Hand-over from the visit to a gift importer.

They want a foldable mini quadcopter for beginners, flown indoors and carried in a pocket. Volume is 200,000 a year. Factory cost should be about US$7, without controller and packing.

What they fixed:
- Folded, with the propellers left on, it drops into their tray: 70 × 70 mm, 40 mm deep.
- Open, it spans no more than 125 × 125 mm over the spinning propellers. Flying mass is 35 g at most.
- It hovers for 0.11 hours (6.6 minutes) on a 3.7 V rechargeable battery. For flips, total thrust is at least 1.5 times the weight at that voltage.
- It holds its height with hands off the sticks, and the pilot can see which end is the front.
- It flies from their own 2.4 GHz controller and charges from their 5 V leads, which end in a USB Micro-B plug.
- A fingertip folds or opens each arm with no more than 2 N at its end. In flight the arms stay open by themselves.
- It survives a hand leaning on top (50 N), a hard landing on one corner (20 N upward), and a finger forcing an arm past its end position (10 N at the arm's end).
- A child cannot reach the battery without a tool.
- A later version gets a camera with a round nose 10.1 mm across, looking forward. They want to reuse the body tooling. This version has no camera, and the opening must be closed.

The maker is a toy moulder with its own assembly benches. Its moulds open straight, with no moving side cores, and its toolroom fills no wall under 0.75 mm in polyolefins. Assembly is by hand, so every extra small piece costs us.

# The design

**What the tray and the clock ask**

The tray wants 70 mm and the flight time wants large propellers. I start from a working mass of 26 g and size the drive for about 30 g, or 0.074 N of lift per rotor. The hard load is the landing: 20 N under a motor, on an arm thin enough to fold away.

**Getting four rotors into 70 mm**

| Option | Sized at the limits | Result |
|---|---|---|
| Rigid frame | Two discs and a 10 mm gap in 70 mm leave 30 mm propellers. Hover power rises as 1/diameter: 7.8 × 48.6/30 = 12.6 W, so about 4 minutes | loses |
| Arms folding toward each other in pairs | Motor axes end 38 − 2 × 18 × cos 22° = 4.6 mm apart, but the pods are 8.7 mm across | loses |
| All arms folding the same way round | Each arm has one side of the body to itself | chosen |
| Brushless motors | Six transistors a motor, 24 in all, against four | loses on cost |
| Separate detent springs | 800,000 more small pieces a year | loses on cost |
| 150 mAh cell | 0.15 × 3.7/7.8 = 0.071 h | too short |

The pivots stand upright at (±19, ±19) mm, with the rotors 18 mm out. Open, neighbouring rotors are 63.5 mm apart; 48.6 mm propellers leave nearly 15 mm between discs and span 112 mm. An upright pivot also means that lift and landing loads do not turn the joint.

The fold is 113°. The front pod then clears the front blank by 1.1 mm; at 120° it would run 1 mm into it. Folded rotors sit 25.7 mm out from the craft's centre line. With the blades turned parallel to the sides, the outline is 2 × (25.74 + 5.05) = 61.6 mm.

**Lift from a 6 mm motor**

Each propeller sits directly on a brushed coreless motor, 6 × 15 mm, so there are no gears to buy or align. I estimate 18,300 rpm and 0.33 N mm in hover, against 0.45 N mm rated. At 0.64 N mm an ampere, four motors take 4 × 0.33/0.64 = 2.1 A. With the electronics that is 7.8 W.

Full throttle at 3.7 V is estimated at 23,500 rpm and 0.52 N mm. Thrust goes with speed squared: (23,500/18,300)² = 1.65 times the weight. The torque is 116% of rated, so full throttle is for bursts only.

**An arm that carries a landing and holds itself open**

The arm is a hollow nylon beam, 5.8 × 7.8 mm with 0.65 mm walls, split level at z = 18.6 so that motor and leads drop in from above. A strap on the lower half snaps over a barb on the upper half.

A landing bends the beam at the drum's edge with 20 × 13 = 260 N mm. If the lower half takes it all, stress is 260 × 2.9/17.2 = 44 MPa; shared by stiffness it is about 31 MPa. Damp nylon leaves little margin.

The detent is a tongue cut from the upper half's drum. It is 0.7 mm thick at the tip and 1.5 mm at the root, and its tooth runs on a track in the shell. Folding pulls on the tongue, which cannot wedge, so the open notch has a steep 60° flank. Unfolding pushes on it, so the folded notch is a 5° ramp. I estimate 14 N mm to fold and 17 to unfold, or 0.8 and 0.9 N at the rotor. A stalled motor reacts with only 1.15 N mm.

At the open stop, a 10 N push gives 10 × 18/4.7 = 38 N on about 3.6 mm² of the upper half's side, or 11 MPa.

**Leads through a turning joint**

Each motor's two 0.5 mm leads run down the pod, up a duct, along the beam, round a sleeve that keeps them off the pivot post, and out through a gate into the body. Two pegs guide them clear of the faces where the frame lands. Folding draws an estimated 9 mm of lead; a loop over the cell holds 11 mm.

**Shell, frame and a closed battery box**

The shell carries the pivot posts, and a screw from below clamps the frame to each. So four screws close the body, hold the arms and lock the battery in.

The box is closed all round, with 1.1 mm walls and room for a pack of 32.5 × 20.5 mm. The cell lies between 1 mm foam tape and a 3 mm pad squeezed to 2 mm.

A 10.3 mm round seat, half in the shell and half in the frame, takes the blank now and a camera nose later.

| Piece | Material | Process and what it asks |
|---|---|---|
| Top shell | ABS, painted silver | injection moulded; slots and openings run out at the seam |
| Lower frame | ABS | injection moulded, straight pull |
| Front blank | ABS | injection moulded as a cup |
| Arm halves | PA6, which bends at strap and tongue | injection moulded; the strap's window is shut off by the tool |
| Feet | TPE | injection moulded; the barb strips out of the mould |
| Propellers | PP, which bends in a crash | injection moulded; about 0.7 mm between bevelled edges |
| Flight board | FR4 | four layers, placed and reflowed |
| Foam pieces | foam | die cut |

At 200,000 a year moulding pays for its tools. One pair of arm moulds serves all four corners, 800,000 of each half.

**Supply, sensing and bought parts**

The 250 mAh cell holds 0.925 Wh. Its protection opens at 5 A, below its plug's 5.5 A. Each motor plug is good for 2 A against 1.85 A at stall. The slide switch carries only 0.3 A, so it turns on a transistor that feeds the motors.

A barometer under foam holds height, and an inertial sensor handles attitude and flips. A blue lamp marks the front and a red one the rear. The aerial is a 31 mm wire, a quarter wave at 2.4 GHz.

**Assembly and service**

The shell lies upside down. In go the blank, the board with two screws, the four finished arms and their plugs. Each cell's plug first goes into a bench tester, which lights only with plus on pin 1. The cell is plugged in, then laid on its pad. Frame and tape follow, then four screws, and last the propellers.

For service the same four screws release the frame. The tape sticks only to the frame, so it lifts off the cell.

**Verdicts and what I give away**

- Folded size: met, 61.6 × 61.6 × 33.3 mm in a 70 × 70 × 40 mm tray. The user must turn the blades parallel to the sides, and tips nearly touch at two corners.
- Open span: met, 112 mm of 125 mm.
- Mass: met. Cell 7.2 g, motors 7.2 g and the rest about 15.5 g make just under 30 g of the 35 g allowed, above my working 26 g.
- Hover time: to be tested. 7.8 W × 0.11 h = 0.86 Wh, 93% of the cell. If it gives less at 2.1 A, cell and box must grow.
- Thrust: to be tested. Estimated 1.65 at 3.7 V, but only 1.4 at 3.5 V with warm motors.
- Height hold, heading lamps and radio: to be tested. The buyer must name the controller's protocol.
- Micro-B charging: to be tested. The plug goes in with the rear left arm open; when folded, its pod blocks the port.
- Fingertip force and arms staying open: to be tested. Higher friction could bring 1.6 N; damp nylon may halve the hold.
- 50 N on top: to be tested. The shell's 0.95 mm wall saves mass at the expense of margin. The roof's stress isn't worked out yet, nor the load on the hubs, 4.5 mm higher.
- 20 N landing: to be tested, at 31 to 44 MPa. If damp arms yield, their walls must thicken.
- 10 N on an arm: to be tested. The open stop's face sees 11 MPa; the folded stop has still to be worked out.
- Battery behind screws: met; the closed box opens only with a screwdriver.
- Moulding: straight opening is drawn, for the toolroom to confirm. Its 0.75 mm polyolefin wall is missed: at 9 mm radius the blades measure 0.75 × cos 19.5° = 0.71 mm, and must be thickened.
- Camera nose: the 10.1 mm diameter fits, and the blank closes the opening until then. Reuse of the tooling is missed so far: from the blank's face the seat is only 4.1 mm deep in the shell and 2.8 mm in the frame, so a longer camera needs tool changes behind it. Before the body moulds are released, the buyer has to name the camera's length, the room it leaves for cell and board has to be worked out, and both moulds must get exchangeable inserts for the walls behind the seat.
- Cost: not costed against US$7; quotes for tools, parts and assembly are needed. Brushed direct drive, the moulded-in detent, shared arm tools and shared screws serve it.

Two more weak spots: the propeller's press fit stretches its bore by 0.05/0.75 = 6.7%, or 0.08/0.72 = 11% at its tightest, so creep has to be worked out; and the board has no guard of its own against a reversed cell. The key stops a plug turned round, but not leads swapped inside it; the bench tester is there for those, and spare cells pass it too. A cell from elsewhere with swapped leads could still ruin the board, which needs a blocking transistor before release.

The camera seat is not changed in the model yet: it still has fixed walls behind the seat, without exchangeable inserts or room worked out for a longer camera.

design.py (build123d, millimetres) builds the pieces and their assembly, and ends with product, the parts list, where each made piece names the folder of its shop programs. Its other words: bodies: what moves as one, the first standing still; joins: how the copies of a body hold; joints: a tree, each at 0 in the pose drawn; holds_by: the pair that keeps a setting, or hand, or load; stops: copies that meet at the end of a range; followers: pushed along until they touch; cables: drawn only; order: each copy with the way it comes from, and how far; show: about six seconds of the product at work; limbs: a latch, tab or flap that bends as part of its piece; yearly: how many are made in a year; spec: the ratings, loads, sizes and flows of such a product; drives: what moves each axis; balances: it walks, flies, swims or balances; tolerances: datums, sizes and fits that matter, by piece. Part 1 of 2:

FILE: design.py
"""Folding palm quadcopter. The nose is toward -y, the switch toward -x; it stands on its feet with the arms open."""
import functools
import math

from build123d import *


# ---- All mouldings
WALL, RIM_WALL = 0.95, 1.0  # shell and wing plate, in ABS, and the shell's rim and ribs
ARM_WALL = 0.65  # the arms, in nylon
DRAFT = 1.0
PLAY = 0.1  # a side, in the pivots
LEAD_IN = 0.3
SLOPE = math.tan(math.radians(DRAFT))

# ---- Skeleton. Angles about a pivot count anticlockwise from the open arm.
PIVOT = 19.0
ARM = 18.0
FOLD = 113
CORNERS = ("rear left", "rear right", "front right", "front left")
HANDS = ("B", "A", "B", "A")  # A turns clockwise, B anticlockwise
BLADE_ANGLES = (91, 88, 95, 88)  # how each propeller stands to its arm
PIVOTS = [Rot(0, 0, 90 * k) * Pos(PIVOT, PIVOT, 0) * Rot(0, 0, 45) for k in range(4)]

# ---- Rim of shell and frame: a shallow V on each side, cut back where the folded arm lies
SEAM = 17.2
WAIST_SIDE, WAIST_END = 16.55, 17.45
RIM_OUT, RIM_FOLD, RIM_END = 19.5, 18.45, 13.3

# ---- Top shell: the corners of the facets in one eighth of the roof
APEX = (0, 0, 28.8)
RIDGE = (10.6, 10.6, 26.75)
RIDGE_END = (14.3, 14.3, 24.1)
SCOOP_TOP = (9.7, 0, 26.3)
SCOOP_FOOT = (14.15, 0, 21.0)
SHOULDER = (13.55, 7.95)
LEDGE = 19.8
BROW_W, BROW_FRONT, BROW_TOP = 10.5, 18.35, 23.1
DECK_W, DECK_BACK, DECK_TOP, DECK_LEAN = 21.0, 16.5, 23.8, 3
PORT_X, PORT_HOOD_W, PORT_HOOD_TOP = -1.5, 14.0, 21.7
HOOD_W, HOOD_TOP, HOOD_LEAN, HOOD_R = 10.6, 22.4, 2, 0.8
NOTCH_W, NOTCH_BACK = 3.5, 15.1
CORNER_R, RING_BLEND = 0.4, 0.25

# ---- Pivot crowns
RING_R, RING_W, RING_TOP, RING_UNDER = 6.0, 1.0, 24.1, 22.1
CONE_R, CONE_FOOT, CONE_TIP_R, CONE_TIP, CONE_SIDES = 4.75, 23.4, 1.0, 26.0, 8
FLANGE_R, FLANGE_H, FLANGE_SPAN, FLANGE_BLEND = 7.1, 1.0, (200, 340), 0.4
WELL_R = 5.05
POST_R, POST_END = 1.6, 14.7
CROWN_ROOM = ((POST_R, RING_UNDER), (4.1, RING_UNDER), (4.1, 22.7), (POST_R, 24.45))
PILOT_D, PILOT_DEPTH = 1.1, 6.5  # for 1.4 mm thread-forming screws
FORK_PEGS, FORK_PEG_D, FORK_END = ((6.0, 169), (6.9, 194)), 1.3, 15.75  # radius and angle; the motor leads slide between them
FORK_PAD_R, FORK_PAD_SPAN = 6.6, (166, 196)  # carries the pegs and backs the detent's notch

# ---- Lower frame
WING_UNDER = 14.6
WING_RIM = 1.15  # the upstand on which the shell lands
LOBE_R, LOBE_UNDER, LOBE_TOP = 5.9, 12.6, 14.0
NECK_W, NECK_L = 5.0, 4.0
BOX_W, BOX_L, BOX_UNDER, BOX_R = 24.9, 35.0, 4.6, 1.2
BOX_DRAFT, BOX_WALL = 0.5, 1.1
BOX_INNER_R, CELL_BAY_W = 2.4, 20.9  # thick corners carry the lobes, and fence the cell in between them
CHANNEL_SPAN = (190, 318)  # takes the leads as the arm folds
WELL_WALL_R, WELL_WALL_END = 6.3, 158
STUB_R, STUB_TOP = 2.7, 15.2  # the socket for the post's end
SCREW_L, SCREW_SEAT, SCREW_HOLE_D, SCREW_WELL_D = 4.0, 13.7, 1.6, 3.6
WING_FLOOR = WING_UNDER + WALL

# ---- Lamps: side-looking LEDs on tabs of the board, each right behind a notch at the seam. Their x, and the y of their tab's end.
NOSE_LAMP = (6.1, -16.2)  # blue, under the board; it looks out beside the blank
TAIL_LAMP, CHARGE_LAMP, FULL_LAMP = (-9.4, 17.5), (6.4, 17.1), (9.6, 17.1)  # red, orange and green, on the board
REAR_LAMPS = (TAIL_LAMP, CHARGE_LAMP, FULL_LAMP)
LAMP_TAB_W, LAMP_WINDOW_W = 3.6, 2.0

# ---- Front blank
BLANK_R, BLANK_FRONT, BLANK_L = 5.05, 20.3, 4.0
EAR_SPAN, EAR_H, BLANK_T = 13.0, 1.5, 1.05
BACKSTOP_W, BACKSTOP_UNDER = 4.0, 20.7  # a rib of the shell behind the blank's upper rim
BLANK_REAR = BLANK_L - BLANK_FRONT

# ---- Arm
ARM_UNDER, ARM_SEAM, ARM_TOP = 14.1, 18.6, 21.9
BEAM_W, DRUM_R = 5.8, 4.85
POD_R, POD_KNEE, POD_TOE, POD_END = 4.35, (4.25, 8.4), (3.5, 4.2), (2.3, 3.0)
POD_BORE_R, POD_BORE_BEND, POD_FLOOR = POD_R - ARM_WALL, (3.25, 6.0), 4.5  # the floor is the collar of the foot's stem
DUCT_W, DUCT_FACE, DUCT_UNDER = 3.1, 12.2, 7.2
STRAP_IN, STRAP_OUT, STRAP_FOOT, STRAP_BAR, STRAP_TOP = 4.45, 5.4, 17.3, 19.9, 21.1
STRAP_SPAN, STRAP_WINDOW, BARB_SPAN, BARB_R = 74, 42, 36, 4.85
BARB_LAND = (STRAP_BAR - 0.55, STRAP_BAR - 0.15)
CAGE_TOP = 27.8
CAGE_CEILING, CAGE_BORE_R, CAGE_HOLE_D = 26.7, 3.2, 4.0
WINDOW_SILL, WINDOW_SPAN, WINDOW_R = 22.9, 54, 0.8
RIB_W, RIB_GRIP, RIB_SEAT_R, RIB_H = 0.75, 0.1, 2.5, 4.5  # the can crushes the ribs' crests by RIB_GRIP
LIP_AT, LIP_L, LIP_T, LIP_DROP = 10.0, 1.6, 0.7, 1.0
BEAM_EDGE = 0.25

# ---- The leads' way through the drum: round a sleeve, over a horn, and out of a gate that stays behind the body's wall all through the fold
DRUM_FLOOR_UNDER, DRUM_FLOOR, SLEEVE_R, SLEEVE_TOP = STUB_TOP + PLAY, STUB_TOP + PLAY + ARM_WALL, 2.4, 18.0
GATE_SPAN, GATE_TOP, HORN_R = (152, 212), 17.3, 1.5

# ---- Detent: a tapered tongue of the drum's wall, whose blunt tooth runs on a track in the shell's well
# Dry, at a friction of 0.3, an arm folds at about 14 N mm and unfolds at about 17; the tongue is strained 1.4% and wedges only at over twice that friction.
TONGUE_GAP, TONGUE_TIP, TONGUE_ROOT, TONGUE_KEY, TONGUE_BRACE = 160, 176, 270, 302, 330
TONGUE_UNDER, TONGUE_TOP, TONGUE_R, EYE_R = GATE_TOP + PLAY, 20.9, 4.8, 2.6
TONGUE_T = (0.7, 0.95, 1.5)  # at the tip, half way and at the root
TOOTH_AT, TOOTH_R, TOOTH_TOP, TOOTH_FLANK = 186, 5.6, 20.1, 20
CREST_W, CREST_R = 0.3, 0.2  # the tooth's flat, and the rounds beside it
OPEN_PRELOAD, FOLDED_PRELOAD = 0.3, 0.2  # the tooth is drawn so far into the track at the stops, and presses the arm against them
OPEN_FLANK = 60  # degrees; folding pulls on the tongue, which cannot wedge, so the open notch is steep
FOLDED_RAMP, FOLDED_LIFT = 5, 0.15  # degrees and mm; unfolding pushes on the tongue, so the folded notch is shallow

# ---- Foot
FOOT_R = 2.2
FOOT_STEM_R, FOOT_BARB_R, FOOT_BARB_H = 1.4, 2.05, 1.4

# ---- Coreless motor 0615
MOTOR_D, MOTOR_L, MOTOR_FACE = 6.0, 15.0, 26.5
SHAFT_D, SHAFT_L = 0.8, 5.5

# ---- Propeller, heights from the hub's underside
HUB_R, HUB_H, HUB_UNDER, HUB_TOE_R, HUB_EDGE = 2.25, 5.1, 28.2, 2.05, 0.9
HUB_BAND = (1.1, 4.0)
BORE_D, BORE_DEPTH = 0.75, MOTOR_FACE + SHAFT_L - HUB_UNDER  # the shaft's end stops the hub clear of the cage
BORE_BAND = 0.03  # either way, so that the widest bore still grips the shaft
PROP_R = 24.3
# radius, leading edge, trailing edge, greatest thickness; edges and tip are bevelled to BLADE_EDGE, and the moulder's least wall sets the thickness between them
BLADE_ROWS = ((0.5, 1.9, 2.1, 1.5), (3, 2.35, 3.05, 0.95), (6, 2.85, 3.7, 0.8), (9, 3.25, 4.3, 0.75), (12, 3.55, 4.8, 0.75), (15, 3.7, 5.05, 0.75), (18, 3.45, 4.95, 0.75),
              (21, 2.6, 4.35, 0.75), (23.2, 1.35, 3.1, 0.75))
BLADE_TIP, BLADE_Z, BLADE_EDGE = 0.9, 2.9, 0.2
AEROFOIL = (0, 0.85, 1, 1, 1, 1, 1, 1, 0.9, 0)  # how full the section is at even steps from tail to nose
BLADE_PITCH, BLADE_ROOT_ANGLE, BLADE_CAMBER = 20.0, 26, 0.05  # mm a turn, the steepest angle, and a share of the chord
BLADE_TRIM = 0.1  # the sections run so far past the outline
BLADE_SECTIONS = (*BLADE_ROWS, (PROP_R + BLADE_TRIM, 0.3, 2.1, BLADE_EDGE))

# ---- Flight board and what it carries
BOARD_W, BOARD_T, BOARD_R = 27.0, 0.8, 1.5
BOARD_TOP = SEAM + BOARD_T
TAB_W, TAB_R, SWITCH_TAB, PORT_TAB = 9.4, 0.6, 15.95, 16.75
MOUNT, BOSS_D, PEG_POST_D, PEG_D = 11.3, 3.1, 2.0, 1.2
BOARD_SCREWS = ((MOUNT, MOUNT), (-MOUNT, -MOUNT))
BOARD_PEGS = ((-MOUNT, MOUNT), (MOUNT, -MOUNT))
SWITCH_AT, SWITCH_SIZE, SWITCH_THROW = (-13.8, 0), (6.7, 2.6, 1.4), 1.5
SWITCH_FRONT, KNOB_W, KNOB_L, KNOB_H = 1.6, 1.3, 2.3, 0.9
PORT_AT, PORT_SIZE, PORT_FRONT = (PORT_X, 14.05), (7.5, 5.0, 2.45), 3.4  # USB Micro-B; a plug's grip stays 1.3 off the mouth and clears the shell
SOCKET_X, SOCKET_Y, SOCKET_SIZE, SOCKET_PITCH = 10.4, 5.0, (4.2, 4.3, 1.4), 1.2  # JST ACH
SOCKETS = [(SOCKET_X * a, SOCKET_Y * b) for a, b in ((1, 1), (-1, 1), (-1, -1), (1, -1))]
PLUG_SIZE, PLUG_Y, PLUG_FLOOR = (3.0, 3.8, 1.15), 0.7, 0.25
INLET_AT, INLET_SIZE, INLET_PITCH = (0, -3.9), (7.95, 7.6, 2.0), 2.0  # Molex Pico-Lock 2.0
CELL_PLUG_SIZE, CELL_PLUG_Y, CELL_PLUG_GRIP = (5.8, 6.6, 1.4), 1.2, (7.4, 1.4, 1.8)
PIN_D, PIN_GRIP = 0.4, 0.02
BARO_AT, BARO_SIZE = (8.0, 5.2), (2.5, 2.0, 0.95)
FOAM_SIZE, FOAM_R = (5.0, 5.0, 3.0), 1.0
AERIAL_AT = (11.9, -8.8)

# ---- Cell 652030, 32 long with its protection board (32.5 by 20.5 at most), between two layers of foam
CELL_SIZE = (20.0, 32.0, 6.5)
TAPE_SIZE, TAPE_R = (8.0, 20.0, 1.0), 2.0
PAD_SIZE, PAD_R = (7.0, 7.0, 3.0), 1.0  # squeezed by a third between the cell and its socket
BOX_FLOOR = BOX_UNDER + BOX_WALL
CELL_UNDER = BOX_FLOOR + TAPE_SIZE[2]
CELL_TOP = CELL_UNDER + CELL_SIZE[2]
LEAD_D, CELL_LEAD_D = 0.5, 1.3  # AWG 30 and AWG 22
BIGHT_X, BIGHT_Y, BIGHT_Z, BIGHT_R = 6.3, 11.5, 15.2, 2.1  # the motor leads' slack: 11 mm, of which folding draws under 9

ON_FLOOR = (Align.CENTER, Align.CENTER, Align.MIN)


def level(z):
    return Plane.XY.offset(z)


def polar(r, angle):
    return r * math.cos(math.radians(angle)), r * math.sin(math.radians(angle))


def turned(profile, span=(0, 360)):
    """A profile of (radius, height) revolved about z."""
    with BuildPart() as solid:
        with BuildSketch(Plane.XZ.rotated((0, 0, span[0]))):
            Polygon(*profile, align=None)
        revolve(axis=Axis.Z, revolution_arc=span[1] - span[0])
    return solid.part


def drafted(r, start, end, span=(0, 360)):
    """A round of radius r at height start, narrowing by the draft toward height end."""
    return turned(((0, start), (r, start), (r - abs(end - start) * SLOPE, end), (0, end)), span)


def facing(start, end):
    """The plane at height start that looks toward height end."""
    return Plane(origin=(0, 0, start), x_dir=(1, 0, 0), z_dir=(0, 0, end - start))


def block(x, y, w, l, start, end, lean=DRAFT, r=0):
    """A block of w by l at height start, narrowing toward height end."""
    with BuildPart() as solid:
        with BuildSketch(facing(start, end).shift_origin((x, y, start))):
            RectangleRounded(w, l, r) if r else Rectangle(w, l)
        extrude(amount=abs(end - start), taper=lean)
    return solid.part


def bar(w, start, end, length, r, lean=DRAFT):
    """A bar along x, w wide at height start; it narrows toward height end, where its two edges are rounded."""
    narrow = w / 2 - abs(end - start) * math.tan(math.radians(lean))
    with BuildPart() as solid:
        with BuildSketch(Plane.YZ) as section:
            Polygon((-w / 2, start), (w / 2, start), (narrow, end), (-narrow, end), align=None)
            fillet(section.vertices().filter_by_position(Axis.Y, end - 0.1, end + 0.1), r)
        extrude(amount=length, dir=(1, 0, 0))
    return solid.part


# ======== Body


def rim(inset, end):
    """The body's outline from pivot to pivot, drawn from the seam to height end."""
    points = []
    for k, waist in enumerate((WAIST_SIDE, WAIST_END, WAIST_SIDE, WAIST_END)):
        flare = (RIM_OUT - waist) / RIM_END
        middle = [(BROW_FRONT, -BROW_W / 2), (BROW_FRONT, BROW_W / 2)] if k == 3 else [(waist, 0)]
        side = [(RIM_FOLD, -RIM_END), (RIM_FOLD, (waist - RIM_FOLD) / flare), *middle, (RIM_OUT, RIM_END), (PIVOT, PIVOT)]
        points += [Vector(*p).rotate(Axis.Z, 90 * k) for p in side]
    with BuildPart() as solid:
        for z in (SEAM, end):
            with BuildSketch(level(z)):
                Polygon(*points, align=None)
                if inward := inset + abs(z - SEAM) * SLOPE:
                    offset(amount=-inward, kind=Kind.INTERSECTION)
        loft(ruled=True)
    return solid.part


def facet(a, b, c):
    normal = (Vector(b) - Vector(a)).cross(Vector(c) - Vector(a)).normalized()
    return Plane(origin=a, z_dir=normal if normal.Z > 0 else -normal)


def roof_facets():
    """Top, shoulder, scoop and the small step under the scoop."""
    top = facet(APEX, SCOOP_TOP, RIDGE)
    shoulder = top.intersect(Axis((*SHOULDER, 0), (0, 0, 1)))
    scoop = facet(SCOOP_TOP, SCOOP_FOOT, shoulder)
    step = Plane(origin=SCOOP_FOOT, z_dir=(scoop.z_dir.X, scoop.z_dir.Y, 2 * SLOPE))
    return top, facet(RIDGE, shoulder, RIDGE_END), scoop, step


def canopy(inset):
    """The faceted body with its ledge, brow, deck and hoods; with inset, the room inside it."""
    reach = PIVOT + 2
    with BuildPart() as quarter:
        with BuildSketch(level(SEAM)):
            Polygon((0, 0), (reach, 0), (reach, reach), align=None)
        extrude(amount=APEX[2])
        for plane in roof_facets():
            split(bisect_by=plane.offset(-inset), keep=Keep.BOTTOM)
        mirror(about=Plane.XZ)
    with BuildPart() as body:
        with PolarLocations(0, 4):
            add(quarter.part)
        add(block(0, 0, 2 * reach, 2 * reach, SEAM, LEDGE - inset, 0))
        add(block(0, -BROW_FRONT / 2, BROW_W - 2 * inset, BROW_FRONT, SEAM, BROW_TOP - inset, r=CORNER_R))
        add(block(0, (DECK_BACK - inset) / 2, DECK_W - 2 * inset, DECK_BACK - inset, SEAM, DECK_TOP - inset, DECK_LEAN))
        add(block(PORT_X, reach / 2, PORT_HOOD_W - 2 * inset, reach, SEAM, PORT_HOOD_TOP - inset))
        add(bar(HOOD_W - 2 * inset, SEAM, HOOD_TOP - inset, -reach, max(HOOD_R - inset, 0.2), HOOD_LEAN))
        add(rim(RIM_WALL if inset else 0, APEX[2] + 1), mode=Mode.INTERSECT)
    return body.part


def crown():
    """The ring with its skirt and flange, round an eight-sided cone whose facets run out into a round groove."""
    bead, flange = RING_TOP - RING_W / 2, SEAM + FLANGE_H
    with BuildPart() as cone:
        with BuildSketch(level(CONE_FOOT)):
            RegularPolygon(CONE_R + 0.1, CONE_SIDES, major_radius=False)
        with BuildSketch(level(CONE_TIP)):
            RegularPolygon(CONE_TIP_R, CONE_SIDES)
        loft(ruled=True)
        add(turned(((0, CONE_FOOT), (CONE_R, CONE_FOOT), (CONE_R - 0.5, CONE_TIP), (0, CONE_TIP))), mode=Mode.INTERSECT)
    with BuildPart() as solid:
        with BuildSketch(Plane.XZ):
            with BuildLine():
                Polyline((RING_R - RING_W, bead), (RING_R - RING_W, CONE_FOOT), (0, CONE_FOOT), (0, SEAM), (RING_R + (bead - SEAM) * SLOPE, SEAM), (RING_R, bead))
                ThreePointArc((RING_R, bead), (RING_R - RING_W / 2, RING_TOP), (RING_R - RING_W, bead))
            make_face()
        revolve(axis=Axis.Z)
        add(cone.part)
        with BuildSketch(Plane.XZ.rotated((0, 0, FLANGE_SPAN[0]))):
            with BuildLine():
                Polyline((RING_R, flange + FLANGE_BLEND), (0, flange), (0, SEAM), (FLANGE_R, SEAM), (FLANGE_R - 0.02, flange - FLANGE_BLEND))
                edge = RadiusArc((FLANGE_R - 0.02, flange - FLANGE_BLEND), (FLANGE_R - 0.02 - FLANGE_BLEND, flange), -FLANGE_BLEND)
                TangentArc(edge @ 1, (RING_R, flange + FLANGE_BLEND), tangent=(-1, 0))
            make_face()
        revolve(axis=Axis.Z, revolution_arc=FLANGE_SPAN[1] - FLANGE_SPAN[0])
    return solid.part


def swing(end):
    """The room that the beam sweeps, from the seam to height end. Its sides are the two stops."""
    half, reach = BEAM_W / 2 + math.copysign(ARM_SEAM - SEAM, end - SEAM) * SLOPE, FLANGE_R + 3
    across = Vector(*polar(half, FOLD + 90))
    with BuildPart() as solid:
        with BuildSketch(level(SEAM)):
            Polygon((0, -half), (reach, -half), (reach, reach), Vector(*polar(reach, FOLD)) + across, across, align=None)
        extrude(amount=end - SEAM, taper=DRAFT)
    return solid.part


def lean(z):
    """How far the draft moves the tongue and its track outward at height z."""
    return ((TONGUE_UNDER + TONGUE_TOP) / 2 - z) * SLOPE


def open_notch():
    """Holds the open arm: the tooth bears on its steep flank."""
    seated = Vector(TOOTH_R - CREST_R, CREST_W / 2) + Vector(*polar(CREST_R - OPEN_PRELOAD, OPEN_FLANK))
    flank = Vector(*polar(1, OPEN_FLANK - 90))
    mouth, floor = (seated + flank * ((r - seated.X) / flank.X) for r in (TONGUE_R - 0.1, TOOTH_R + PLAY))
    with BuildPart() as solid:
        for z in (SEAM, TOOTH_TOP + LEAD_IN):
            with BuildSketch(level(z).rotated((0, 0, TOOTH_AT))):
                with Locations((lean(z), 0)):
                    Polygon(mouth, (mouth.X, -1.3), (floor.X, -0.8), floor, align=None)
        loft(ruled=True)
    return solid.part


def folded_notch():
    """The well widens in a slow spiral, which eases the tongue, and ends in the shallow ramp that holds the folded arm."""
    seat, slope = TOOTH_R - FOLDED_PRELOAD, math.tan(math.radians(FOLDED_RAMP))
    start, crest, past = 5, FOLD - math.degrees(FOLDED_LIFT / slope / seat), 5
    low, high = WELL_R - 0.1, seat - FOLDED_LIFT
    with BuildPart() as solid:
        for z in (SEAM, TOOTH_TOP):
            at = lambda r, angle: polar(r + lean(z), TOOTH_AT + angle)
            with BuildSketch(level(z)):
                with BuildLine():
                    ThreePointArc(at(low, start), at((low + high) / 2, (start + crest) / 2), at(high, crest))
                    ThreePointArc(at(high, crest), at(seat, FOLD), at(seat + math.radians(past) * seat * slope, FOLD + past))
                    Polyline(at(seat + math.radians(past) * seat * slope, FOLD + past), at(low, FOLD + 3 * past), at(low, start))
                make_face()
        loft(ruled=True)
    return solid.part


@functools.cache
def pivot_room():
    """What is taken out under a crown: the drum's well, the beam's swing and the detent's track."""
    with BuildPart() as solid:
        add(turned(((0, SEAM), (WELL_R + 0.15, SEAM), (WELL_R + 0.03, SEAM + LEAD_IN), (WELL_R - 0.03, RING_UNDER), (0, RING_UNDER))))
        add(swing(RING_UNDER))
        add(turned(CROWN_ROOM))
        add(open_notch())
        add(folded_notch())
    return solid.part


def fork(start):
    """Two pegs, from height start down past the seam, that keep the motor leads off the faces on which the frame lands."""
    r = lambda z: FORK_PEG_D / 2 + (z - SEAM) * SLOPE
    with BuildPart() as solid:
        with Locations(*[polar(*peg) for peg in FORK_PEGS]):
            add(turned(((0, start), (r(start), start), (r(FORK_END + LEAD_IN), FORK_END + LEAD_IN), (r(FORK_END) - LEAD_IN, FORK_END), (0, FORK_END))))
    return solid.part


def pilot(mouth):
    """The drafted hole for a thread-forming screw, with its lead-in; it has its size half way up the screw."""
    r = lambda z: PILOT_D / 2 - (z - mouth - SCREW_L / 2) * SLOPE * 0.6
    return turned(((0, mouth), (r(mouth) + 0.2, mouth), (r(mouth + 0.2), mouth + 0.2), (r(mouth + PILOT_DEPTH), mouth + PILOT_DEPTH), (0, mouth + PILOT_DEPTH)))


def post():
    """The arm's pivot."""
    tip, root = POST_R - 0.08, CROWN_ROOM[3][1] + 0.3
    return turned(((0, POST_END), (tip - LEAD_IN, POST_END), (tip, POST_END + LEAD_IN), (POST_R + 0.04, root), (0, root)))


def lens_seat(back):
    """The round seat of the blank or a camera, half in the shell and half in the frame; it ends at y = back."""
    with BuildPart() as solid:
        with BuildSketch(Plane.XZ.offset(BLANK_FRONT)):
            with Locations((0, SEAM)):
                Circle(BLANK_R + PLAY)
        extrude(amount=-BLANK_FRONT - back)
    return solid.part


@functools.cache
def shell_skin():
    with BuildPart() as skin:
        add(canopy(0))
        with Locations(PIVOTS):
            add(crown())
        on_ring = lambda p: p.Z > SCOOP_FOOT[2] + 0.3 and abs(math.hypot(abs(p.X) - PIVOT, abs(p.Y) - PIVOT) - RING_R) < 0.1
        fillet([edge for edge in skin.edges() if edge.geom_type != GeomType.CIRCLE and on_ring(edge @ 0) and on_ring(edge @ 1)], RING_BLEND)
    return skin.part


def shell_room():
    """The room under the roof, less the bosses and blocks that hang into it."""
    ear_y, behind = BLANK_REAR - BLANK_T / 2, BLANK_REAR + PLAY
    with BuildPart() as room:
        add(canopy(WALL))
        with Locations(PIVOTS):
            add(drafted(WELL_R + WALL + 0.25, APEX[2], SEAM), mode=Mode.SUBTRACT)
            add(drafted(FORK_PAD_R + 0.2, APEX[2], SEAM, FORK_PAD_SPAN), mode=Mode.SUBTRACT)
            add(fork(APEX[2]), mode=Mode.SUBTRACT)
        for spots, d in ((BOARD_SCREWS, BOSS_D), (BOARD_PEGS, PEG_POST_D)):
            with Locations(*spots):
                add(drafted(d / 2 + (APEX[2] - BOARD_TOP) * SLOPE, APEX[2], BOARD_TOP), mode=Mode.SUBTRACT)
        # The blank's seat: a slotted block for each ear, and a rib behind its upper rim.
        for side in (-1, 1):
            add(block(side * (EAR_SPAN / 2 - 0.2), ear_y - 0.4, 2.8, 4.5, BROW_TOP + 2, SEAM), mode=Mode.SUBTRACT)
        add(block(0, behind + RIM_WALL / 2, BACKSTOP_W, RIM_WALL + 0.08, BROW_TOP, BACKSTOP_UNDER), mode=Mode.SUBTRACT)
        add(block(0, ear_y, EAR_SPAN + 2 * PLAY, BLANK_T + 2 * PLAY, SEAM, SEAM + EAR_H + PLAY))
        add(lens_seat(behind))
        # A lintel carries the roof across the switch's notch.
        add(block(RIM_WALL / 2 - NOTCH_BACK, 0, RIM_WALL + 0.1, HOOD_W, HOOD_TOP, LEDGE), mode=Mode.SUBTRACT)
        # Pockets for the board's tabs, and the openings for switch, port and rear lamps.
        add(block(NOSE_LAMP[0], NOSE_LAMP[1] + 1.5, LAMP_TAB_W + 4 * PLAY, 4, SEAM, BOARD_TOP + PLAY))
        add(block(-SWITCH_TAB + 2 - PLAY, 0, 4, TAB_W + 2 * PLAY, SEAM, BOARD_TOP + PLAY))
        add(block(-NOTCH_BACK - 2, 0, 4, NOTCH_W + 0.1, SEAM, HOOD_TOP + 0.5, r=CORNER_R))
        add(block(PORT_X, PORT_TAB - 2 + PLAY, TAB_W + 2 * PLAY, 4, SEAM, BOARD_TOP + PLAY))
        add(block(PORT_X, PORT_TAB + 1, PORT_SIZE[0] + 0.5, 6, SEAM, PORT_HOOD_TOP - WALL))
        for x, y in REAR_LAMPS:
            add(block(x, y + 1, LAMP_WINDOW_W, 3, SEAM, LEDGE - WALL))
    return room.part


def make_top_shell():
    with BuildPart() as shell:
        add(shell_skin())
        add(shell_room(), mode=Mode.SUBTRACT)
        with Locations(PIVOTS):
            add(pivot_room(), mode=Mode.SUBTRACT)
        with Locations(PIVOTS):
            add(post())
            add(fork(SEAM))
            add(pilot(POST_END), mode=Mode.SUBTRACT)
        with Locations(*BOARD_SCREWS):
            add(pilot(BOARD_TOP), mode=Mode.SUBTRACT)
        with Locations(*BOARD_PEGS):
            add(turned(((0, SEAM - 0.3), (PEG_D / 2 - LEAD_IN, SEAM - 0.3), (PEG_D / 2, SEAM + 0.1), (PEG_D / 2, BOARD_TOP), (0, BOARD_TOP))))
    return shell.part


@functools.cache
def frame_skin():
    """Wing plate, battery box and the four lobes with their screw seats."""
    with BuildPart() as flange:
        with BuildSketch(Plane.XZ.rotated((0, 0, FLANGE_SPAN[0]))) as section:
            Polygon((0, SEAM), (0, WING_UNDER), (FLANGE_R - (SEAM - WING_UNDER) * SLOPE, WING_UNDER), (FLANGE_R, SEAM), align=None)
            fillet(section.vertices().group_by(Axis.Y)[0].sort_by(Axis.X)[-1], FLANGE_BLEND)
        revolve(axis=Axis.Z, revolution_arc=FLANGE_SPAN[1] - FLANGE_SPAN[0])
    with BuildPart() as corner:
        lobe_top_r = LOBE_R + (SEAM - LOBE_TOP) * SLOPE
        add(turned(((0, SEAM), (lobe_top_r, SEAM), (LOBE_R - 0.03, LOBE_UNDER + 0.25), (LOBE_R - 0.25, LOBE_UNDER), (SCREW_WELL_D / 2, LOBE_UNDER), (SCREW_WELL_D / 2 - 0.03, SCREW_SEAT), (0, SCREW_SEAT))))
        add(flange.part)
    with BuildPart() as skin:
        add(block(0, 0, BOX_W, BOX_L, SEAM, BOX_UNDER, BOX_DRAFT, BOX_R))
        fillet(skin.faces().sort_by(Axis.Z)[0].edges(), BOX_R * 0.7)
        add(rim(0, WING_UNDER))
        with GridLocations(BOX_W + NECK_W - 3, BOX_L - NECK_L - 0.6, 2, 2):
            add(block(0, 0, NECK_W, NECK_L, WING_UNDER + WALL / 2, LOBE_UNDER))
        with Locations(PIVOTS):
            add(corner.part)
    return skin.part


def make_lower_frame():
    """The battery box is closed all round. Its front wall stays whole behind the blank's lower rim."""
    with BuildPart() as room:
        add(block(0, 0, BOX_W - 2 * BOX_WALL, BOX_L - 2 * BOX_WALL - 0.1, SEAM, BOX_FLOOR, BOX_DRAFT, BOX_INNER_R))
        add(block(0, 0, CELL_BAY_W, BOX_L - 2 * BOX_WALL, SEAM, BOX_FLOOR, BOX_DRAFT, CORNER_R))
        add(rim(WING_RIM, WING_FLOOR))
        add(lens_seat(-BOX_L / 2 - 0.02))
        add(block(NOSE_LAMP[0] - 0.5, NOSE_LAMP[1] - 2, LAMP_WINDOW_W + 1, 4, SEAM, WING_FLOOR))
        add(block(0, -BROW_FRONT + WING_RIM, 2 * BLANK_R, WING_RIM, SEAM, WING_FLOOR))
        with Locations(PIVOTS):
            add(turned(((0, WING_FLOOR), (WELL_WALL_R, WING_FLOOR), (WELL_WALL_R - 0.04, SEAM), (0, SEAM)), (FOLD, WELL_WALL_END)), mode=Mode.SUBTRACT)
            add(drafted(FLANGE_R - WALL, SEAM, WING_FLOOR, CHANNEL_SPAN))
            add(turned(((0, SEAM), (WELL_R + 0.02, SEAM), (WELL_R - 0.04, LOBE_TOP), (0, LOBE_TOP))))
            add(swing(LOBE_TOP))
    with BuildPart() as frame:
        add(frame_skin())
        add(room.part, mode=Mode.SUBTRACT)
        with Locations(PIVOTS):
            add(turned(((0, LOBE_TOP), (STUB_R, LOBE_TOP), (STUB_R, STUB_TOP - LEAD_IN), (STUB_R - 0.2, STUB_TOP), (POST_R + 0.12, STUB_TOP), (POST_R - 0.02, STUB_TOP - LEAD_IN), (POST_R - 0.02, POST_END), (0, POST_END))))
            add(turned(((0, SCREW_SEAT), (SCREW_HOLE_D / 2, SCREW_SEAT), (SCREW_HOLE_D / 2, POST_END), (0, POST_END))), mode=Mode.SUBTRACT)
    return frame.part


def blank_step():
    """The blank's lower rim is cut back, and bears on the front wall of the battery box."""
    return block(0, WING_FLOOR + PLAY - SEAM - BLANK_R / 2, 3 * BLANK_R, BLANK_R, 0, BOX_L / 2 + BLANK_REAR + PLAY / 2)


def make_front_blank():
    """A cup along z with its face on top; two ears at the rim keep it in, and shell and frame back the rim above and below."""
    face_r = BLANK_R - BLANK_L * SLOPE
    with BuildPart() as blank:
        add(drafted(BLANK_R, 0, BLANK_L))
        fillet(blank.edges().sort_by(Axis.Z)[-1], 0.4)
        add(block(0, EAR_H / 2, EAR_SPAN, EAR_H, 0, BLANK_T, 0))
        add(drafted(face_r - WALL, 0, BLANK_L - BLANK_T), mode=Mode.SUBTRACT)
        add(blank_step(), mode=Mode.SUBTRACT)
    return blank.part


# ======== Arm: the origin is on the pivot's axis, the beam runs along x


def pod(inset):
    """The motor pod about its own axis; with inset, its bore."""
    with BuildPart() as solid:
        with BuildSketch(Plane.XZ):
            with BuildLine():
                if inset:
                    knee = (POD_BORE_R - (ARM_SEAM - POD_KNEE[1]) * SLOPE * 0.6, POD_KNEE[1])
                    Polyline((0, ARM_SEAM), (POD_BORE_R, ARM_SEAM), knee, POD_BORE_BEND, (POD_TOE[0] - ARM_WALL, POD_FLOOR), (0, POD_FLOOR), close=True)
                else:
                    Polyline(POD_END, (0, POD_END[1]), (0, ARM_SEAM), (POD_R, ARM_SEAM), POD_KNEE)
                    flank = TangentArc(POD_KNEE, POD_TOE, tangent=(-0.07, -1))
                    TangentArc(POD_TOE, POD_END, tangent=flank % 1)
            make_face()
        revolve(axis=Axis.Z)
    return solid.part


def strap():
    """The loop at the pod's outer end that snaps over the upper half's barb."""
    with BuildPart() as solid:
        add(turned(((POD_R - 0.3, STRAP_FOOT), (POD_R + 0.35, STRAP_FOOT), (STRAP_OUT - 0.03, ARM_SEAM - 0.4), (STRAP_OUT, ARM_SEAM), (STRAP_OUT - 0.04, STRAP_TOP - 0.15), (STRAP_OUT - 0.2, STRAP_TOP),
                    (STRAP_IN + LEAD_IN, STRAP_TOP), (STRAP_IN, STRAP_TOP - 0.4), (STRAP_IN - 0.02, ARM_SEAM), (POD_R - 0.3, ARM_SEAM)), (-STRAP_SPAN / 2, STRAP_SPAN / 2)))
        add(turned(((0, 0), (STRAP_OUT + 1, 0), (STRAP_OUT + 1, STRAP_BAR), (0, STRAP_BAR)), (-STRAP_WINDOW / 2, STRAP_WINDOW / 2)), mode=Mode.SUBTRACT)
    return solid.part


@functools.cache
def lower_arm_skin():
    """Drum, beam, duct and pod. The drum is hollow underneath, over the frame's stub; the foot's hole has a lead-in."""
    with BuildPart() as skin:
        add(drafted(DRUM_R, ARM_SEAM, ARM_UNDER))
        chamfer(skin.edges().sort_by(Axis.Z)[0], LEAD_IN)
        add(bar(BEAM_W, ARM_SEAM, ARM_UNDER, ARM, BEAM_EDGE))
        add(block((DUCT_FACE + ARM) / 2, 0, ARM - DUCT_FACE, DUCT_W, ARM_UNDER, DUCT_UNDER))
        add(drafted(DRUM_R - ARM_WALL - PLAY, ARM_UNDER, DRUM_FLOOR_UNDER), mode=Mode.SUBTRACT)
        with Locations((ARM, 0)):
            add(pod(0))
            add(turned(((0, POD_END[1]), (FOOT_STEM_R + LEAD_IN, POD_END[1]), (FOOT_STEM_R, POD_END[1] + LEAD_IN), (0, POD_END[1] + LEAD_IN))), mode=Mode.SUBTRACT)
    return skin.part


def beam_room(end):
    """The hollow of the drum and the beam, from the arm's seam to height end."""
    reach = ARM - POD_R + 0.2
    with BuildPart() as room:
        add(drafted(DRUM_R - ARM_WALL, ARM_SEAM, end))
        add(block(reach / 2, 0, reach, BEAM_W - 2 * ARM_WALL, ARM_SEAM, end))
    return room.part


HORN_AT = DRUM_R - HORN_R - 0.15
HORN_FLANK = GATE_SPAN[0] + math.degrees(math.acos((SLEEVE_R - HORN_R) / HORN_AT))  # where the leads leave the sleeve for the horn


def horn():
    """The round cheek of the gate, over which the leads wind onto the drum; a straight flank joins it to the sleeve."""
    centre = Vector(*polar(HORN_AT, GATE_SPAN[0]))
    with BuildPart() as solid:
        with BuildSketch(level(DRUM_FLOOR)):
            with Locations(centre):
                Circle(HORN_R)
            Polygon((0, 0), centre, centre + Vector(*polar(HORN_R, HORN_FLANK)), polar(SLEEVE_R - 0.05, HORN_FLANK), align=None)
        extrude(amount=GATE_TOP - DRUM_FLOOR)
    return solid.part


def motor_room():
    """The pod's bore, less four ribs that seat the motor and grip its can."""
    seat, grip = MOTOR_FACE - MOTOR_L, MOTOR_D / 2 - RIB_GRIP
    with BuildPart() as rib:
        with BuildSketch(level(seat)):
            Polygon((grip, 0), (grip + RIB_W / 3, -RIB_W / 3), (POD_R, -RIB_W / 3), (POD_R, RIB_W / 3), (grip + RIB_W / 3, RIB_W / 3), align=None)
        extrude(amount=ARM_SEAM - seat)
        add(turned(((0, seat + RIB_H), (grip, seat + RIB_H), (POD_R, ARM_SEAM), (0, ARM_SEAM))), mode=Mode.SUBTRACT)
        add(block((RIB_SEAT_R + POD_R) / 2, 0, POD_R - RIB_SEAT_R + 0.15, RIB_W, POD_FLOOR, seat, DRAFT * 0.6))
    with BuildPart() as room:
        add(pod(ARM_WALL))
        with PolarLocations(0, 4, 45):
            add(rib.part, mode=Mode.SUBTRACT)
        with Locations((0, 0, POD_END[1])):
            Cylinder(FOOT_STEM_R, POD_FLOOR - POD_END[1], align=ON_FLOOR)
    return room.part


def make_lower_arm():
    floor, bore = ARM_UNDER + ARM_WALL, POST_R + PLAY - 0.03
    sector = lambda z, span: turned(((0, z), (DRUM_R + 1, z), (DRUM_R + 1, ARM_SEAM), (0, ARM_SEAM)), span)
    with BuildPart() as room:
        add(beam_room(floor))
        add(drafted(DRUM_R - PLAY, floor, DRUM_FLOOR), mode=Mode.SUBTRACT)
        add(sector(DRUM_FLOOR, GATE_SPAN))
        add(sector(GATE_TOP, (GATE_SPAN[1], TONGUE_KEY + 2)))
    with BuildPart() as arm:
        add(lower_arm_skin())
        add(room.part, mode=Mode.SUBTRACT)
        add(block((DUCT_FACE + ARM_WALL + ARM) / 2 - 0.05, 0, ARM - DUCT_FACE - ARM_WALL + 0.1, DUCT_W - 2 * ARM_WALL + 0.15, ARM_SEAM, DUCT_UNDER + ARM_WALL), mode=Mode.SUBTRACT)
        with Locations((ARM, 0)):
            add(motor_room(), mode=Mode.SUBTRACT)
            add(strap())
        # The sleeve runs on the post and keeps the leads off it; both cheeks of the gate are round.
        add(drafted(SLEEVE_R, DRUM_FLOOR, SLEEVE_TOP))
        add(horn())
        with Locations(polar(DRUM_R - ARM_WALL / 2 - 0.04, GATE_SPAN[1])):
            add(drafted(ARM_WALL / 2 - 0.02, DRUM_FLOOR, GATE_TOP))
        add(turned(((0, SLEEVE_TOP), (bore + LEAD_IN, SLEEVE_TOP), (bore, SLEEVE_TOP - LEAD_IN), (bore - 0.04, DRUM_FLOOR_UNDER), (0, DRUM_FLOOR_UNDER))), mode=Mode.SUBTRACT)
        # Two ribs behind the upper half's lips keep its barb in the strap.
        with GridLocations(0, BEAM_W - 2 * ARM_WALL - 0.4, 1, 2):
            add(block(LIP_AT - LIP_L / 2 - ARM_WALL / 2 - PLAY / 2, 0, ARM_WALL, 0.9, floor, ARM_SEAM - 0.2, DRAFT * 0.6))
    return arm.part


def cage_bore(top):
    return drafted(CAGE_BORE_R, ARM_SEAM, top)


def window():
    """One of the cage's four windows; it runs out through the roof's edge."""
    height = CAGE_TOP + 2 - WINDOW_SILL
    with BuildPart() as solid:
        for r in (CAGE_BORE_R - 0.8, POD_R + 0.3):
            with BuildSketch(Plane.YZ.offset(r)) as section:
                with Locations((0, WINDOW_SILL)):
                    half = r * math.tan(math.radians(WINDOW_SPAN / 2))
                    Polygon((-half, 0), (half, 0), (half + height * SLOPE, height), (-half - height * SLOPE, height), align=None)
                fillet(section.vertices().group_by(Axis.Y)[0], WINDOW_R * r / POD_R)
        loft(ruled=True)
        add(cage_bore(CAGE_TOP + 2), mode=Mode.SUBTRACT)
    return solid.part


@functools.cache
def upper_arm_skin():
    with BuildPart() as cage:
        add(drafted(POD_R, ARM_SEAM, CAGE_TOP))
        fillet(cage.edges().sort_by(Axis.Z)[-1], 0.3)
        with PolarLocations(0, 4, 45):
            add(window(), mode=Mode.SUBTRACT)
    with BuildPart() as skin:
        add(drafted(DRUM_R, ARM_SEAM, ARM_TOP))
        chamfer(skin.edges().sort_by(Axis.Z)[-1], LEAD_IN)
        add(bar(BEAM_W, ARM_SEAM, ARM_TOP, ARM, BEAM_EDGE))
        with Locations((ARM, 0)):
            add(cage.part)
    return skin.part


def tongue_span():
    """The part of the drum that is cut away round the detent's spring."""
    return turned(((EYE_R + 0.1, ARM_SEAM), (DRUM_R + 1, ARM_SEAM), (DRUM_R + 1, ARM_TOP), (EYE_R, ARM_TOP)), (TONGUE_GAP, TONGUE_ROOT))


def tongue():
    """The detent's spring, thickest at its root; the tooth's top is chamfered to lead it into the notch."""
    crest, heel = CREST_W / 2 + CREST_R * math.tan(math.radians(45 - TOOTH_FLANK / 2)), TONGUE_R - 0.3
    half, angles = crest + (TOOTH_R - heel) * math.tan(math.radians(TOOTH_FLANK)), (TONGUE_TIP, (TONGUE_TIP + TONGUE_ROOT) / 2, TONGUE_ROOT)
    with BuildPart() as tooth:
        for z in (TONGUE_UNDER, TOOTH_TOP):
            with BuildSketch(level(z).rotated((0, 0, TOOTH_AT))) as section:
                with Locations((lean(z), 0)):
                    Polygon((heel, -half), (TOOTH_R, -crest), (TOOTH_R, crest), (heel, half), align=None)
                fillet(section.vertices().group_by(Axis.X)[-1], CREST_R)
        loft(ruled=True)
        add(turned(((WELL_R, TOOTH_TOP), (WELL_R + 1, TOOTH_TOP - 1), (WELL_R + 1, TOOTH_TOP))), mode=Mode.SUBTRACT)
    with BuildPart() as solid:
        for z in (TONGUE_UNDER, TONGUE_TOP):
            outer = [polar(TONGUE_R + lean(z), a) for a in angles]
            inner = [polar(TONGUE_R + lean(z) - t, a) for t, a in zip(TONGUE_T, angles)]
            with BuildSketch(level(z)):
                with BuildLine():
                    ThreePointArc(*outer)
                    Line(outer[2], inner[2])
                    ThreePointArc(*inner[::-1])
                    Line(inner[0], outer[0])
                make_face()
        loft(ruled=True)
        add(tooth.part)
    return solid.part


def make_upper_arm():
    ceiling, root = ARM_TOP - ARM_WALL, TONGUE_R - TONGUE_T[2]
    ring = lambda r0, r1, z0, z1, span: turned(((r0 + lean(z0), z0), (r1 + lean(z0), z0), (r1 + lean(z1), z1), (r0 + lean(z1), z1)), span)
    with BuildPart() as arm:
        add(upper_arm_skin())
        add(beam_room(ceiling), mode=Mode.SUBTRACT)
        with Locations((ARM, 0)):
            add(cage_bore(CAGE_CEILING), mode=Mode.SUBTRACT)
            add(turned(((0, ARM_SEAM), (POD_BORE_R, ARM_SEAM), (POD_BORE_R - 0.07, ARM_TOP), (CAGE_BORE_R - LEAD_IN, WINDOW_SILL - 0.1), (0, WINDOW_SILL - 0.1))), mode=Mode.SUBTRACT)
            add(turned(((0, CAGE_CEILING), (CAGE_HOLE_D / 2, CAGE_CEILING), (CAGE_HOLE_D / 2, CAGE_TOP), (0, CAGE_TOP))), mode=Mode.SUBTRACT)
            add(turned(((POD_R - 0.3, ARM_SEAM), (POD_R + 0.05, ARM_SEAM), (BARB_R, BARB_LAND[0]), (BARB_R, BARB_LAND[1]), (POD_R - 0.3, BARB_LAND[1])), (-BARB_SPAN / 2, BARB_SPAN / 2)))
        add(turned(((0, ceiling), (POST_R + PLAY + LEAD_IN, ceiling), (POST_R + PLAY, ceiling + LEAD_IN), (POST_R + PLAY, ARM_TOP), (0, ARM_TOP))), mode=Mode.SUBTRACT)
        # The detent: a stretch of the drum's wall is cut free as a spring. Its root is braced to the roof and the beam's wall.
        add(tongue_span(), mode=Mode.SUBTRACT)
        add(ring(root, TONGUE_R - 0.3, ARM_SEAM, ceiling, (TONGUE_ROOT, TONGUE_BRACE)))
        add(ring(root, DRUM_R - lean(ARM_SEAM), TONGUE_UNDER, ARM_SEAM, (TONGUE_ROOT, TONGUE_KEY)))
        add(tongue())
        # Two lips locate it in the lower half.
        wall = BEAM_W / 2 - ARM_WALL - 0.05
        with BuildSketch(Plane.YZ.offset(LIP_AT)):
            Polygon((wall + 0.3, ceiling + 0.2), (wall - LIP_T - 0.06, ceiling + 0.2), (wall - LIP_T, ARM_SEAM - LIP_DROP), (wall - LEAD_IN, ARM_SEAM - LIP_DROP), (wall, ARM_SEAM - LIP_DROP + 0.4), (wall, ARM_SEAM), (wall + 0.3, ARM_SEAM), align=None)
            mirror(about=Plane.YZ)
        extrude(amount=LIP_L / 2, both=True)
    return arm.part


def make_foot():
    neck = POD_END[1]
    with BuildPart() as foot:
        with BuildSketch(Plane.XZ):
            with BuildLine():
                RadiusArc((0, 0), (FOOT_R, FOOT_R), -FOOT_R)
                Polyline((FOOT_R, FOOT_R), (FOOT_R, neck), (FOOT_STEM_R, neck), (FOOT_STEM_R, POD_FLOOR), (FOOT_BARB_R, POD_FLOOR), (FOOT_BARB_R, POD_FLOOR + 0.5),
                         (FOOT_STEM_R - LEAD_IN, POD_FLOOR + FOOT_BARB_H), (0, POD_FLOOR + FOOT_BARB_H), (0, 0))
            make_face()
        revolve(axis=Axis.Z)
    return foot.part


# ======== Rotor


def make_motor_can():
    """Steel can with its magnet, two bushes and the brush cap; the front face is at z = 0."""
    r, bore = MOTOR_D / 2, SHAFT_D / 2 + 0.02
    with BuildPart() as can:
        add(turned(((bore, 0.4), (1.0, 0.4), (1.0, 0), (r - 0.25, 0), (r, -0.25), (r, 0.15 - MOTOR_L), (r - 0.15, -MOTOR_L), (0, -MOTOR_L), (0, 1.2 - MOTOR_L), (r - 0.3, 1.2 - MOTOR_L),
                    (r - 0.3, -0.6), (2.1, -0.6), (2.1, 3.5 - MOTOR_L), (bore, 3.5 - MOTOR_L))))
    return can.part


def make_motor_rotor():
    """Shaft, commutator and the self-supporting copper cup."""
    r = SHAFT_D / 2
    with BuildPart() as rotor:
        add(turned(((0, SHAFT_L), (r - 0.1, SHAFT_L), (r, SHAFT_L - 0.15), (r, 3.3 - MOTOR_L), (2.25, 3.3 - MOTOR_L), (2.25, -1.2), (2.55, -1.2), (2.55, 2.5 - MOTOR_L),
                    (0.7, 2.5 - MOTOR_L), (0.7, 1.25 - MOTOR_L), (0, 1.25 - MOTOR_L))))
    return rotor.part


def camber_line(row, lift=0.0):
    """A blade's section from tail to nose as (y, z); lift 1 is its back, -1 its face."""
    radius, lead, trail, thickness = row
    slope = min(BLADE_PITCH / (2 * math.pi * max(radius, HUB_R)), math.tan(math.radians(BLADE_ROOT_ANGLE)))
    chord, points = lead + trail + 2 * BLADE_TRIM, []
    for k, full in enumerate(AEROFOIL):
        along = k / (len(AEROFOIL) - 1)
        y = along * chord - trail - BLADE_TRIM
        middle = BLADE_Z + (y + BLADE_TIP / 2) * slope - BLADE_CAMBER * chord * (2 * along - 1) ** 2
        points.append((y, middle + lift * (BLADE_EDGE + full * (thickness - BLADE_EDGE)) / 2))
    return points


def blade():
    """One blade along x, its leading edge toward +y."""
    with BuildPart() as solid:
        for row in BLADE_SECTIONS:
            back, face = camber_line(row, 1), camber_line(row, -1)
            with BuildSketch(Plane.YZ.offset(row[0])):
                with BuildLine():
                    Spline(*back)
                    Line(back[-1], face[-1])
                    Spline(*face[::-1])
                    Line(face[0], back[0])
                make_face()
        loft()
        with BuildSketch():
            with BuildLine():
                edge = Spline(*[(r, lead) for r, lead, _, _ in BLADE_ROWS], (PROP_R, -BLADE_TIP), *[(r, -trail) for r, _, trail, _ in BLADE_ROWS[::-1]])
                Line(edge @ 1, edge @ 0)
            make_face()
        extrude(amount=HUB_H + 1, mode=Mode.INTERSECT)
    return solid.part


@functools.cache
def make_propeller_b():
    """Turns anticlockwise, seen from above."""
    with BuildPart() as propeller:
        with BuildSketch(Plane.XZ):
            with BuildLine():
                Polyline((0, HUB_H), (0, BORE_DEPTH), (BORE_D / 2, BORE_DEPTH), (BORE_D / 2, LEAD_IN), (BORE_D / 2 + LEAD_IN, 0), (HUB_TOE_R, 0), (HUB_R, HUB_BAND[0]), (HUB_R, HUB_BAND[1]))
                shoulder = JernArc((HUB_R, HUB_BAND[1]), (0, 1), HUB_EDGE + 0.1, 80)
                TangentArc((0, HUB_H), shoulder @ 1, tangent=(1, 0))
            make_face()
        revolve(axis=Axis.Z)
        with PolarLocations(0, 2):
            add(blade())
    return propeller.part


def make_propeller_a():
    """Turns clockwise."""
    with BuildPart() as propeller:
        add(make_propeller_b())
        mirror(about=Plane.XZ, mode=Mode.REPLACE)
    return propeller.part

# ======== Electrics. A part on the board has z = 0 on the board's face and its mouth toward +y.


def board_outline():
    with BuildSketch() as outline:
        RectangleRounded(BOARD_W, BOARD_W, BOARD_R)
        with Locations((-SWITCH_TAB / 2, 0)):
            Rectangle(SWITCH_TAB, TAB_W)
        with Locations((PORT_X, PORT_TAB / 2)):
            Rectangle(TAB_W, PORT_TAB)
        for x, y in (NOSE_LAMP, *REAR_LAMPS):
            with Locations((x, y / 2)):
                Rectangle(LAMP_TAB_W, abs(y))
        fillet([v for v in outline.vertices() if min(abs(v.X), abs(v.Y)) < BOARD_W / 2 - BOARD_R - 0.1], TAB_R)
    return outline.sketch


def make_flight_board():
    with BuildPart() as board:
        extrude(board_outline(), amount=BOARD_T)
        with Locations(*BOARD_SCREWS):
            Hole(SCREW_HOLE_D / 2)
        with Locations(*BOARD_PEGS):
            Hole(PEG_D / 2 + PLAY)
    return board.part


def slider_room(more):
    """The slider's foot and knob; with more, the room that it moves in."""
    with BuildPart() as solid:
        with Locations((0, SWITCH_FRONT - 1.0, SWITCH_SIZE[2] / 2)):
            Box(3.0 + more, 1.2 + bool(more) * 0.06, KNOB_H + bool(more) * 0.06)
        with Locations((0, SWITCH_FRONT + KNOB_L / 2 - 0.25, SWITCH_SIZE[2] / 2)):
            Box(KNOB_W + more, KNOB_L + 0.5, KNOB_H + bool(more) * 0.06)
    return solid.part


def make_switch_case():
    with BuildPart() as case:
        with Locations((0, SWITCH_FRONT - SWITCH_SIZE[1] / 2)):
            Box(*SWITCH_SIZE, align=ON_FLOOR)
        add(slider_room(SWITCH_THROW), mode=Mode.SUBTRACT)
    return case.part


def make_switch_knob():
    with BuildPart() as knob:
        add(slider_room(0))
        fillet(knob.edges().filter_by(Axis.Z).group_by(Axis.Y)[-1], 0.25)
    return knob.part


def make_charge_port():
    """USB Micro-B receptacle: mouth 6.9 by 1.85, tongue 5.0 by 0.6."""
    w, l, h = PORT_SIZE
    mouth = Plane.XZ.offset(-PORT_FRONT)
    with BuildPart() as port:
        for wall, depth, mode in ((0, l, Mode.ADD), (0.3, 3.5, Mode.SUBTRACT)):
            with BuildSketch(mouth):
                x, low, high = w / 2 - wall, wall, h - wall
                Polygon((0.75 - x, low), (x - 0.75, low), (x, low + 0.75), (x, high), (-x, high), (-x, low + 0.75), align=None)
            extrude(amount=depth, mode=mode)
        with Locations((0, PORT_FRONT - 2.2, h - 0.9)):
            Box(5.0, 2.8, 0.6)
    return port.part


def make_motor_socket():
    """Top entry; the key rib takes the plug one way round only."""
    w, l, h = SOCKET_SIZE
    with BuildPart() as socket:
        with Locations((0, 0.15)):
            Box(w, l, h, align=ON_FLOOR)
        with Locations((0, PLUG_Y, PLUG_FLOOR)):
            Box(PLUG_SIZE[0] + 0.1, PLUG_SIZE[1] + 0.1, h, align=ON_FLOOR, mode=Mode.SUBTRACT)
        with Locations((0.9, PLUG_Y - PLUG_SIZE[1] / 2, 0)):
            Box(0.4, 0.8, h, align=ON_FLOOR)
        with GridLocations(SOCKET_PITCH, 0, 2, 1):
            Cylinder(PIN_D / 2, h - 0.3, align=ON_FLOOR)
    return socket.part


def make_motor_plug():
    with BuildPart() as plug:
        with Locations((0, PLUG_Y, PLUG_FLOOR)):
            Box(*PLUG_SIZE, align=ON_FLOOR)
        chamfer(plug.faces().sort_by(Axis.Z)[0].edges(), 0.2)
        with Locations((0.9, PLUG_Y - PLUG_SIZE[1] / 2, 0)):
            Box(0.5, 0.9, 2, align=ON_FLOOR, mode=Mode.SUBTRACT)
        with GridLocations(SOCKET_PITCH, 0, 2, 1):
            Cylinder((PIN_D - PIN_GRIP) / 2, SOCKET_SIZE[2] - 0.25, align=ON_FLOOR, mode=Mode.SUBTRACT)
    return plug.part


def cell_plug_body(more):
    """The cell plug's housing with its key; with more, the socket's mouth."""
    w, l, h = CELL_PLUG_SIZE
    with BuildPart() as solid:
        with Locations((0, CELL_PLUG_Y, INLET_SIZE[2] / 2)):
            Box(w + more, l, h + more)
        with Locations((w / 2, CELL_PLUG_Y, INLET_SIZE[2] / 2 + 0.3)):
            Box(0.8 + more, l, 0.4 + more)
    return solid.part


def cell_pins(d, length):
    with BuildPart() as solid:
        with BuildSketch(Plane.XZ.offset(CELL_PLUG_SIZE[1] / 2 - CELL_PLUG_Y)):
            with Locations((-INLET_PITCH / 2, INLET_SIZE[2] / 2), (INLET_PITCH / 2, INLET_SIZE[2] / 2)):
                Circle(d / 2)
        extrude(amount=-length)
    return solid.part


def make_cell_socket():
    with BuildPart() as socket:
        with Locations((0, 0.36)):
            Box(*INLET_SIZE, align=ON_FLOOR)
        add(cell_plug_body(0.1), mode=Mode.SUBTRACT)
        add(cell_pins(PIN_D, 2.5))
    return socket.part


def make_cell_plug():
    """Its nose is chamfered, and a collar behind the socket's mouth gives a face to grip and push."""
    w, l, h = CELL_PLUG_SIZE
    with BuildPart() as plug:
        add(cell_plug_body(0))
        chamfer(plug.faces().sort_by(Axis.Y)[0].edges().filter_by(lambda edge: edge.length > h - 0.1), LEAD_IN)
        with Locations((0, CELL_PLUG_Y + l / 2, INLET_SIZE[2] / 2)):
            Box(*CELL_PLUG_GRIP, align=(Align.CENTER, Align.MIN, Align.CENTER))
        add(cell_pins(PIN_D - PIN_GRIP, 2.8), mode=Mode.SUBTRACT)
    return plug.part


def make_barometer():
    with BuildPart() as sensor:
        Box(*BARO_SIZE, align=ON_FLOOR)
        with Locations((0.6, 0, BARO_SIZE[2])):
            Hole(0.15, 0.3)
    return sensor.part


def pad(size, r):
    with BuildPart() as solid:
        with BuildSketch():
            RectangleRounded(size[0], size[1], r)
        extrude(amount=size[2])
    return solid.part


def make_barometer_foam():
    return pad(FOAM_SIZE, FOAM_R)


def make_cell_tape():
    return pad(TAPE_SIZE, TAPE_R)


def make_cell_pad():
    return pad(PAD_SIZE, PAD_R)


def make_cell():
    with BuildPart() as cell:
        Box(*CELL_SIZE, align=ON_FLOOR)
        fillet(cell.edges().filter_by(Axis.Y), 1.5)
    return cell.part


def make_screw():
    """Pan head, 1.4 mm thread-forming, cross recess size 00."""
    with BuildPart() as screw:
        add(turned(((0, -SCREW_L), (0.15, -SCREW_L), (0.7, 1.1 - SCREW_L), (0.7, 0), (1.35, 0), (1.35, 0.65), (0.95, 1.15), (0, 1.15))))
        with Locations((0, 0, 1.15)):
            Box(1.5, 0.35, 1.2, mode=Mode.SUBTRACT)
            Box(0.35, 1.5, 1.2, mode=Mode.SUBTRACT)
    return screw.part


# ======== Places

FLIP = Rot(0, 180, 0)
MOTORS = [pivot * Pos(ARM, 0, MOTOR_FACE) for pivot in PIVOTS]
ROTORS = [pivot * Pos(ARM, 0, HUB_UNDER) * Rot(0, 0, angle) for pivot, angle in zip(PIVOTS, BLADE_ANGLES)]
SOCKET_PLACES = [Pos(x, y, SEAM) * Rot(0, 0, 0 if y > 0 else 180) * FLIP for x, y in SOCKETS]
INLET_PLACE = Pos(*INLET_AT, SEAM) * FLIP
SCREW_PLACES = [pivot * Pos(0, 0, SCREW_SEAT) for pivot in PIVOTS] + [Pos(x, y, SEAM) for x, y in BOARD_SCREWS]
SWITCH_PLACE = Pos(*SWITCH_AT, BOARD_TOP) * Rot(0, 0, 90)
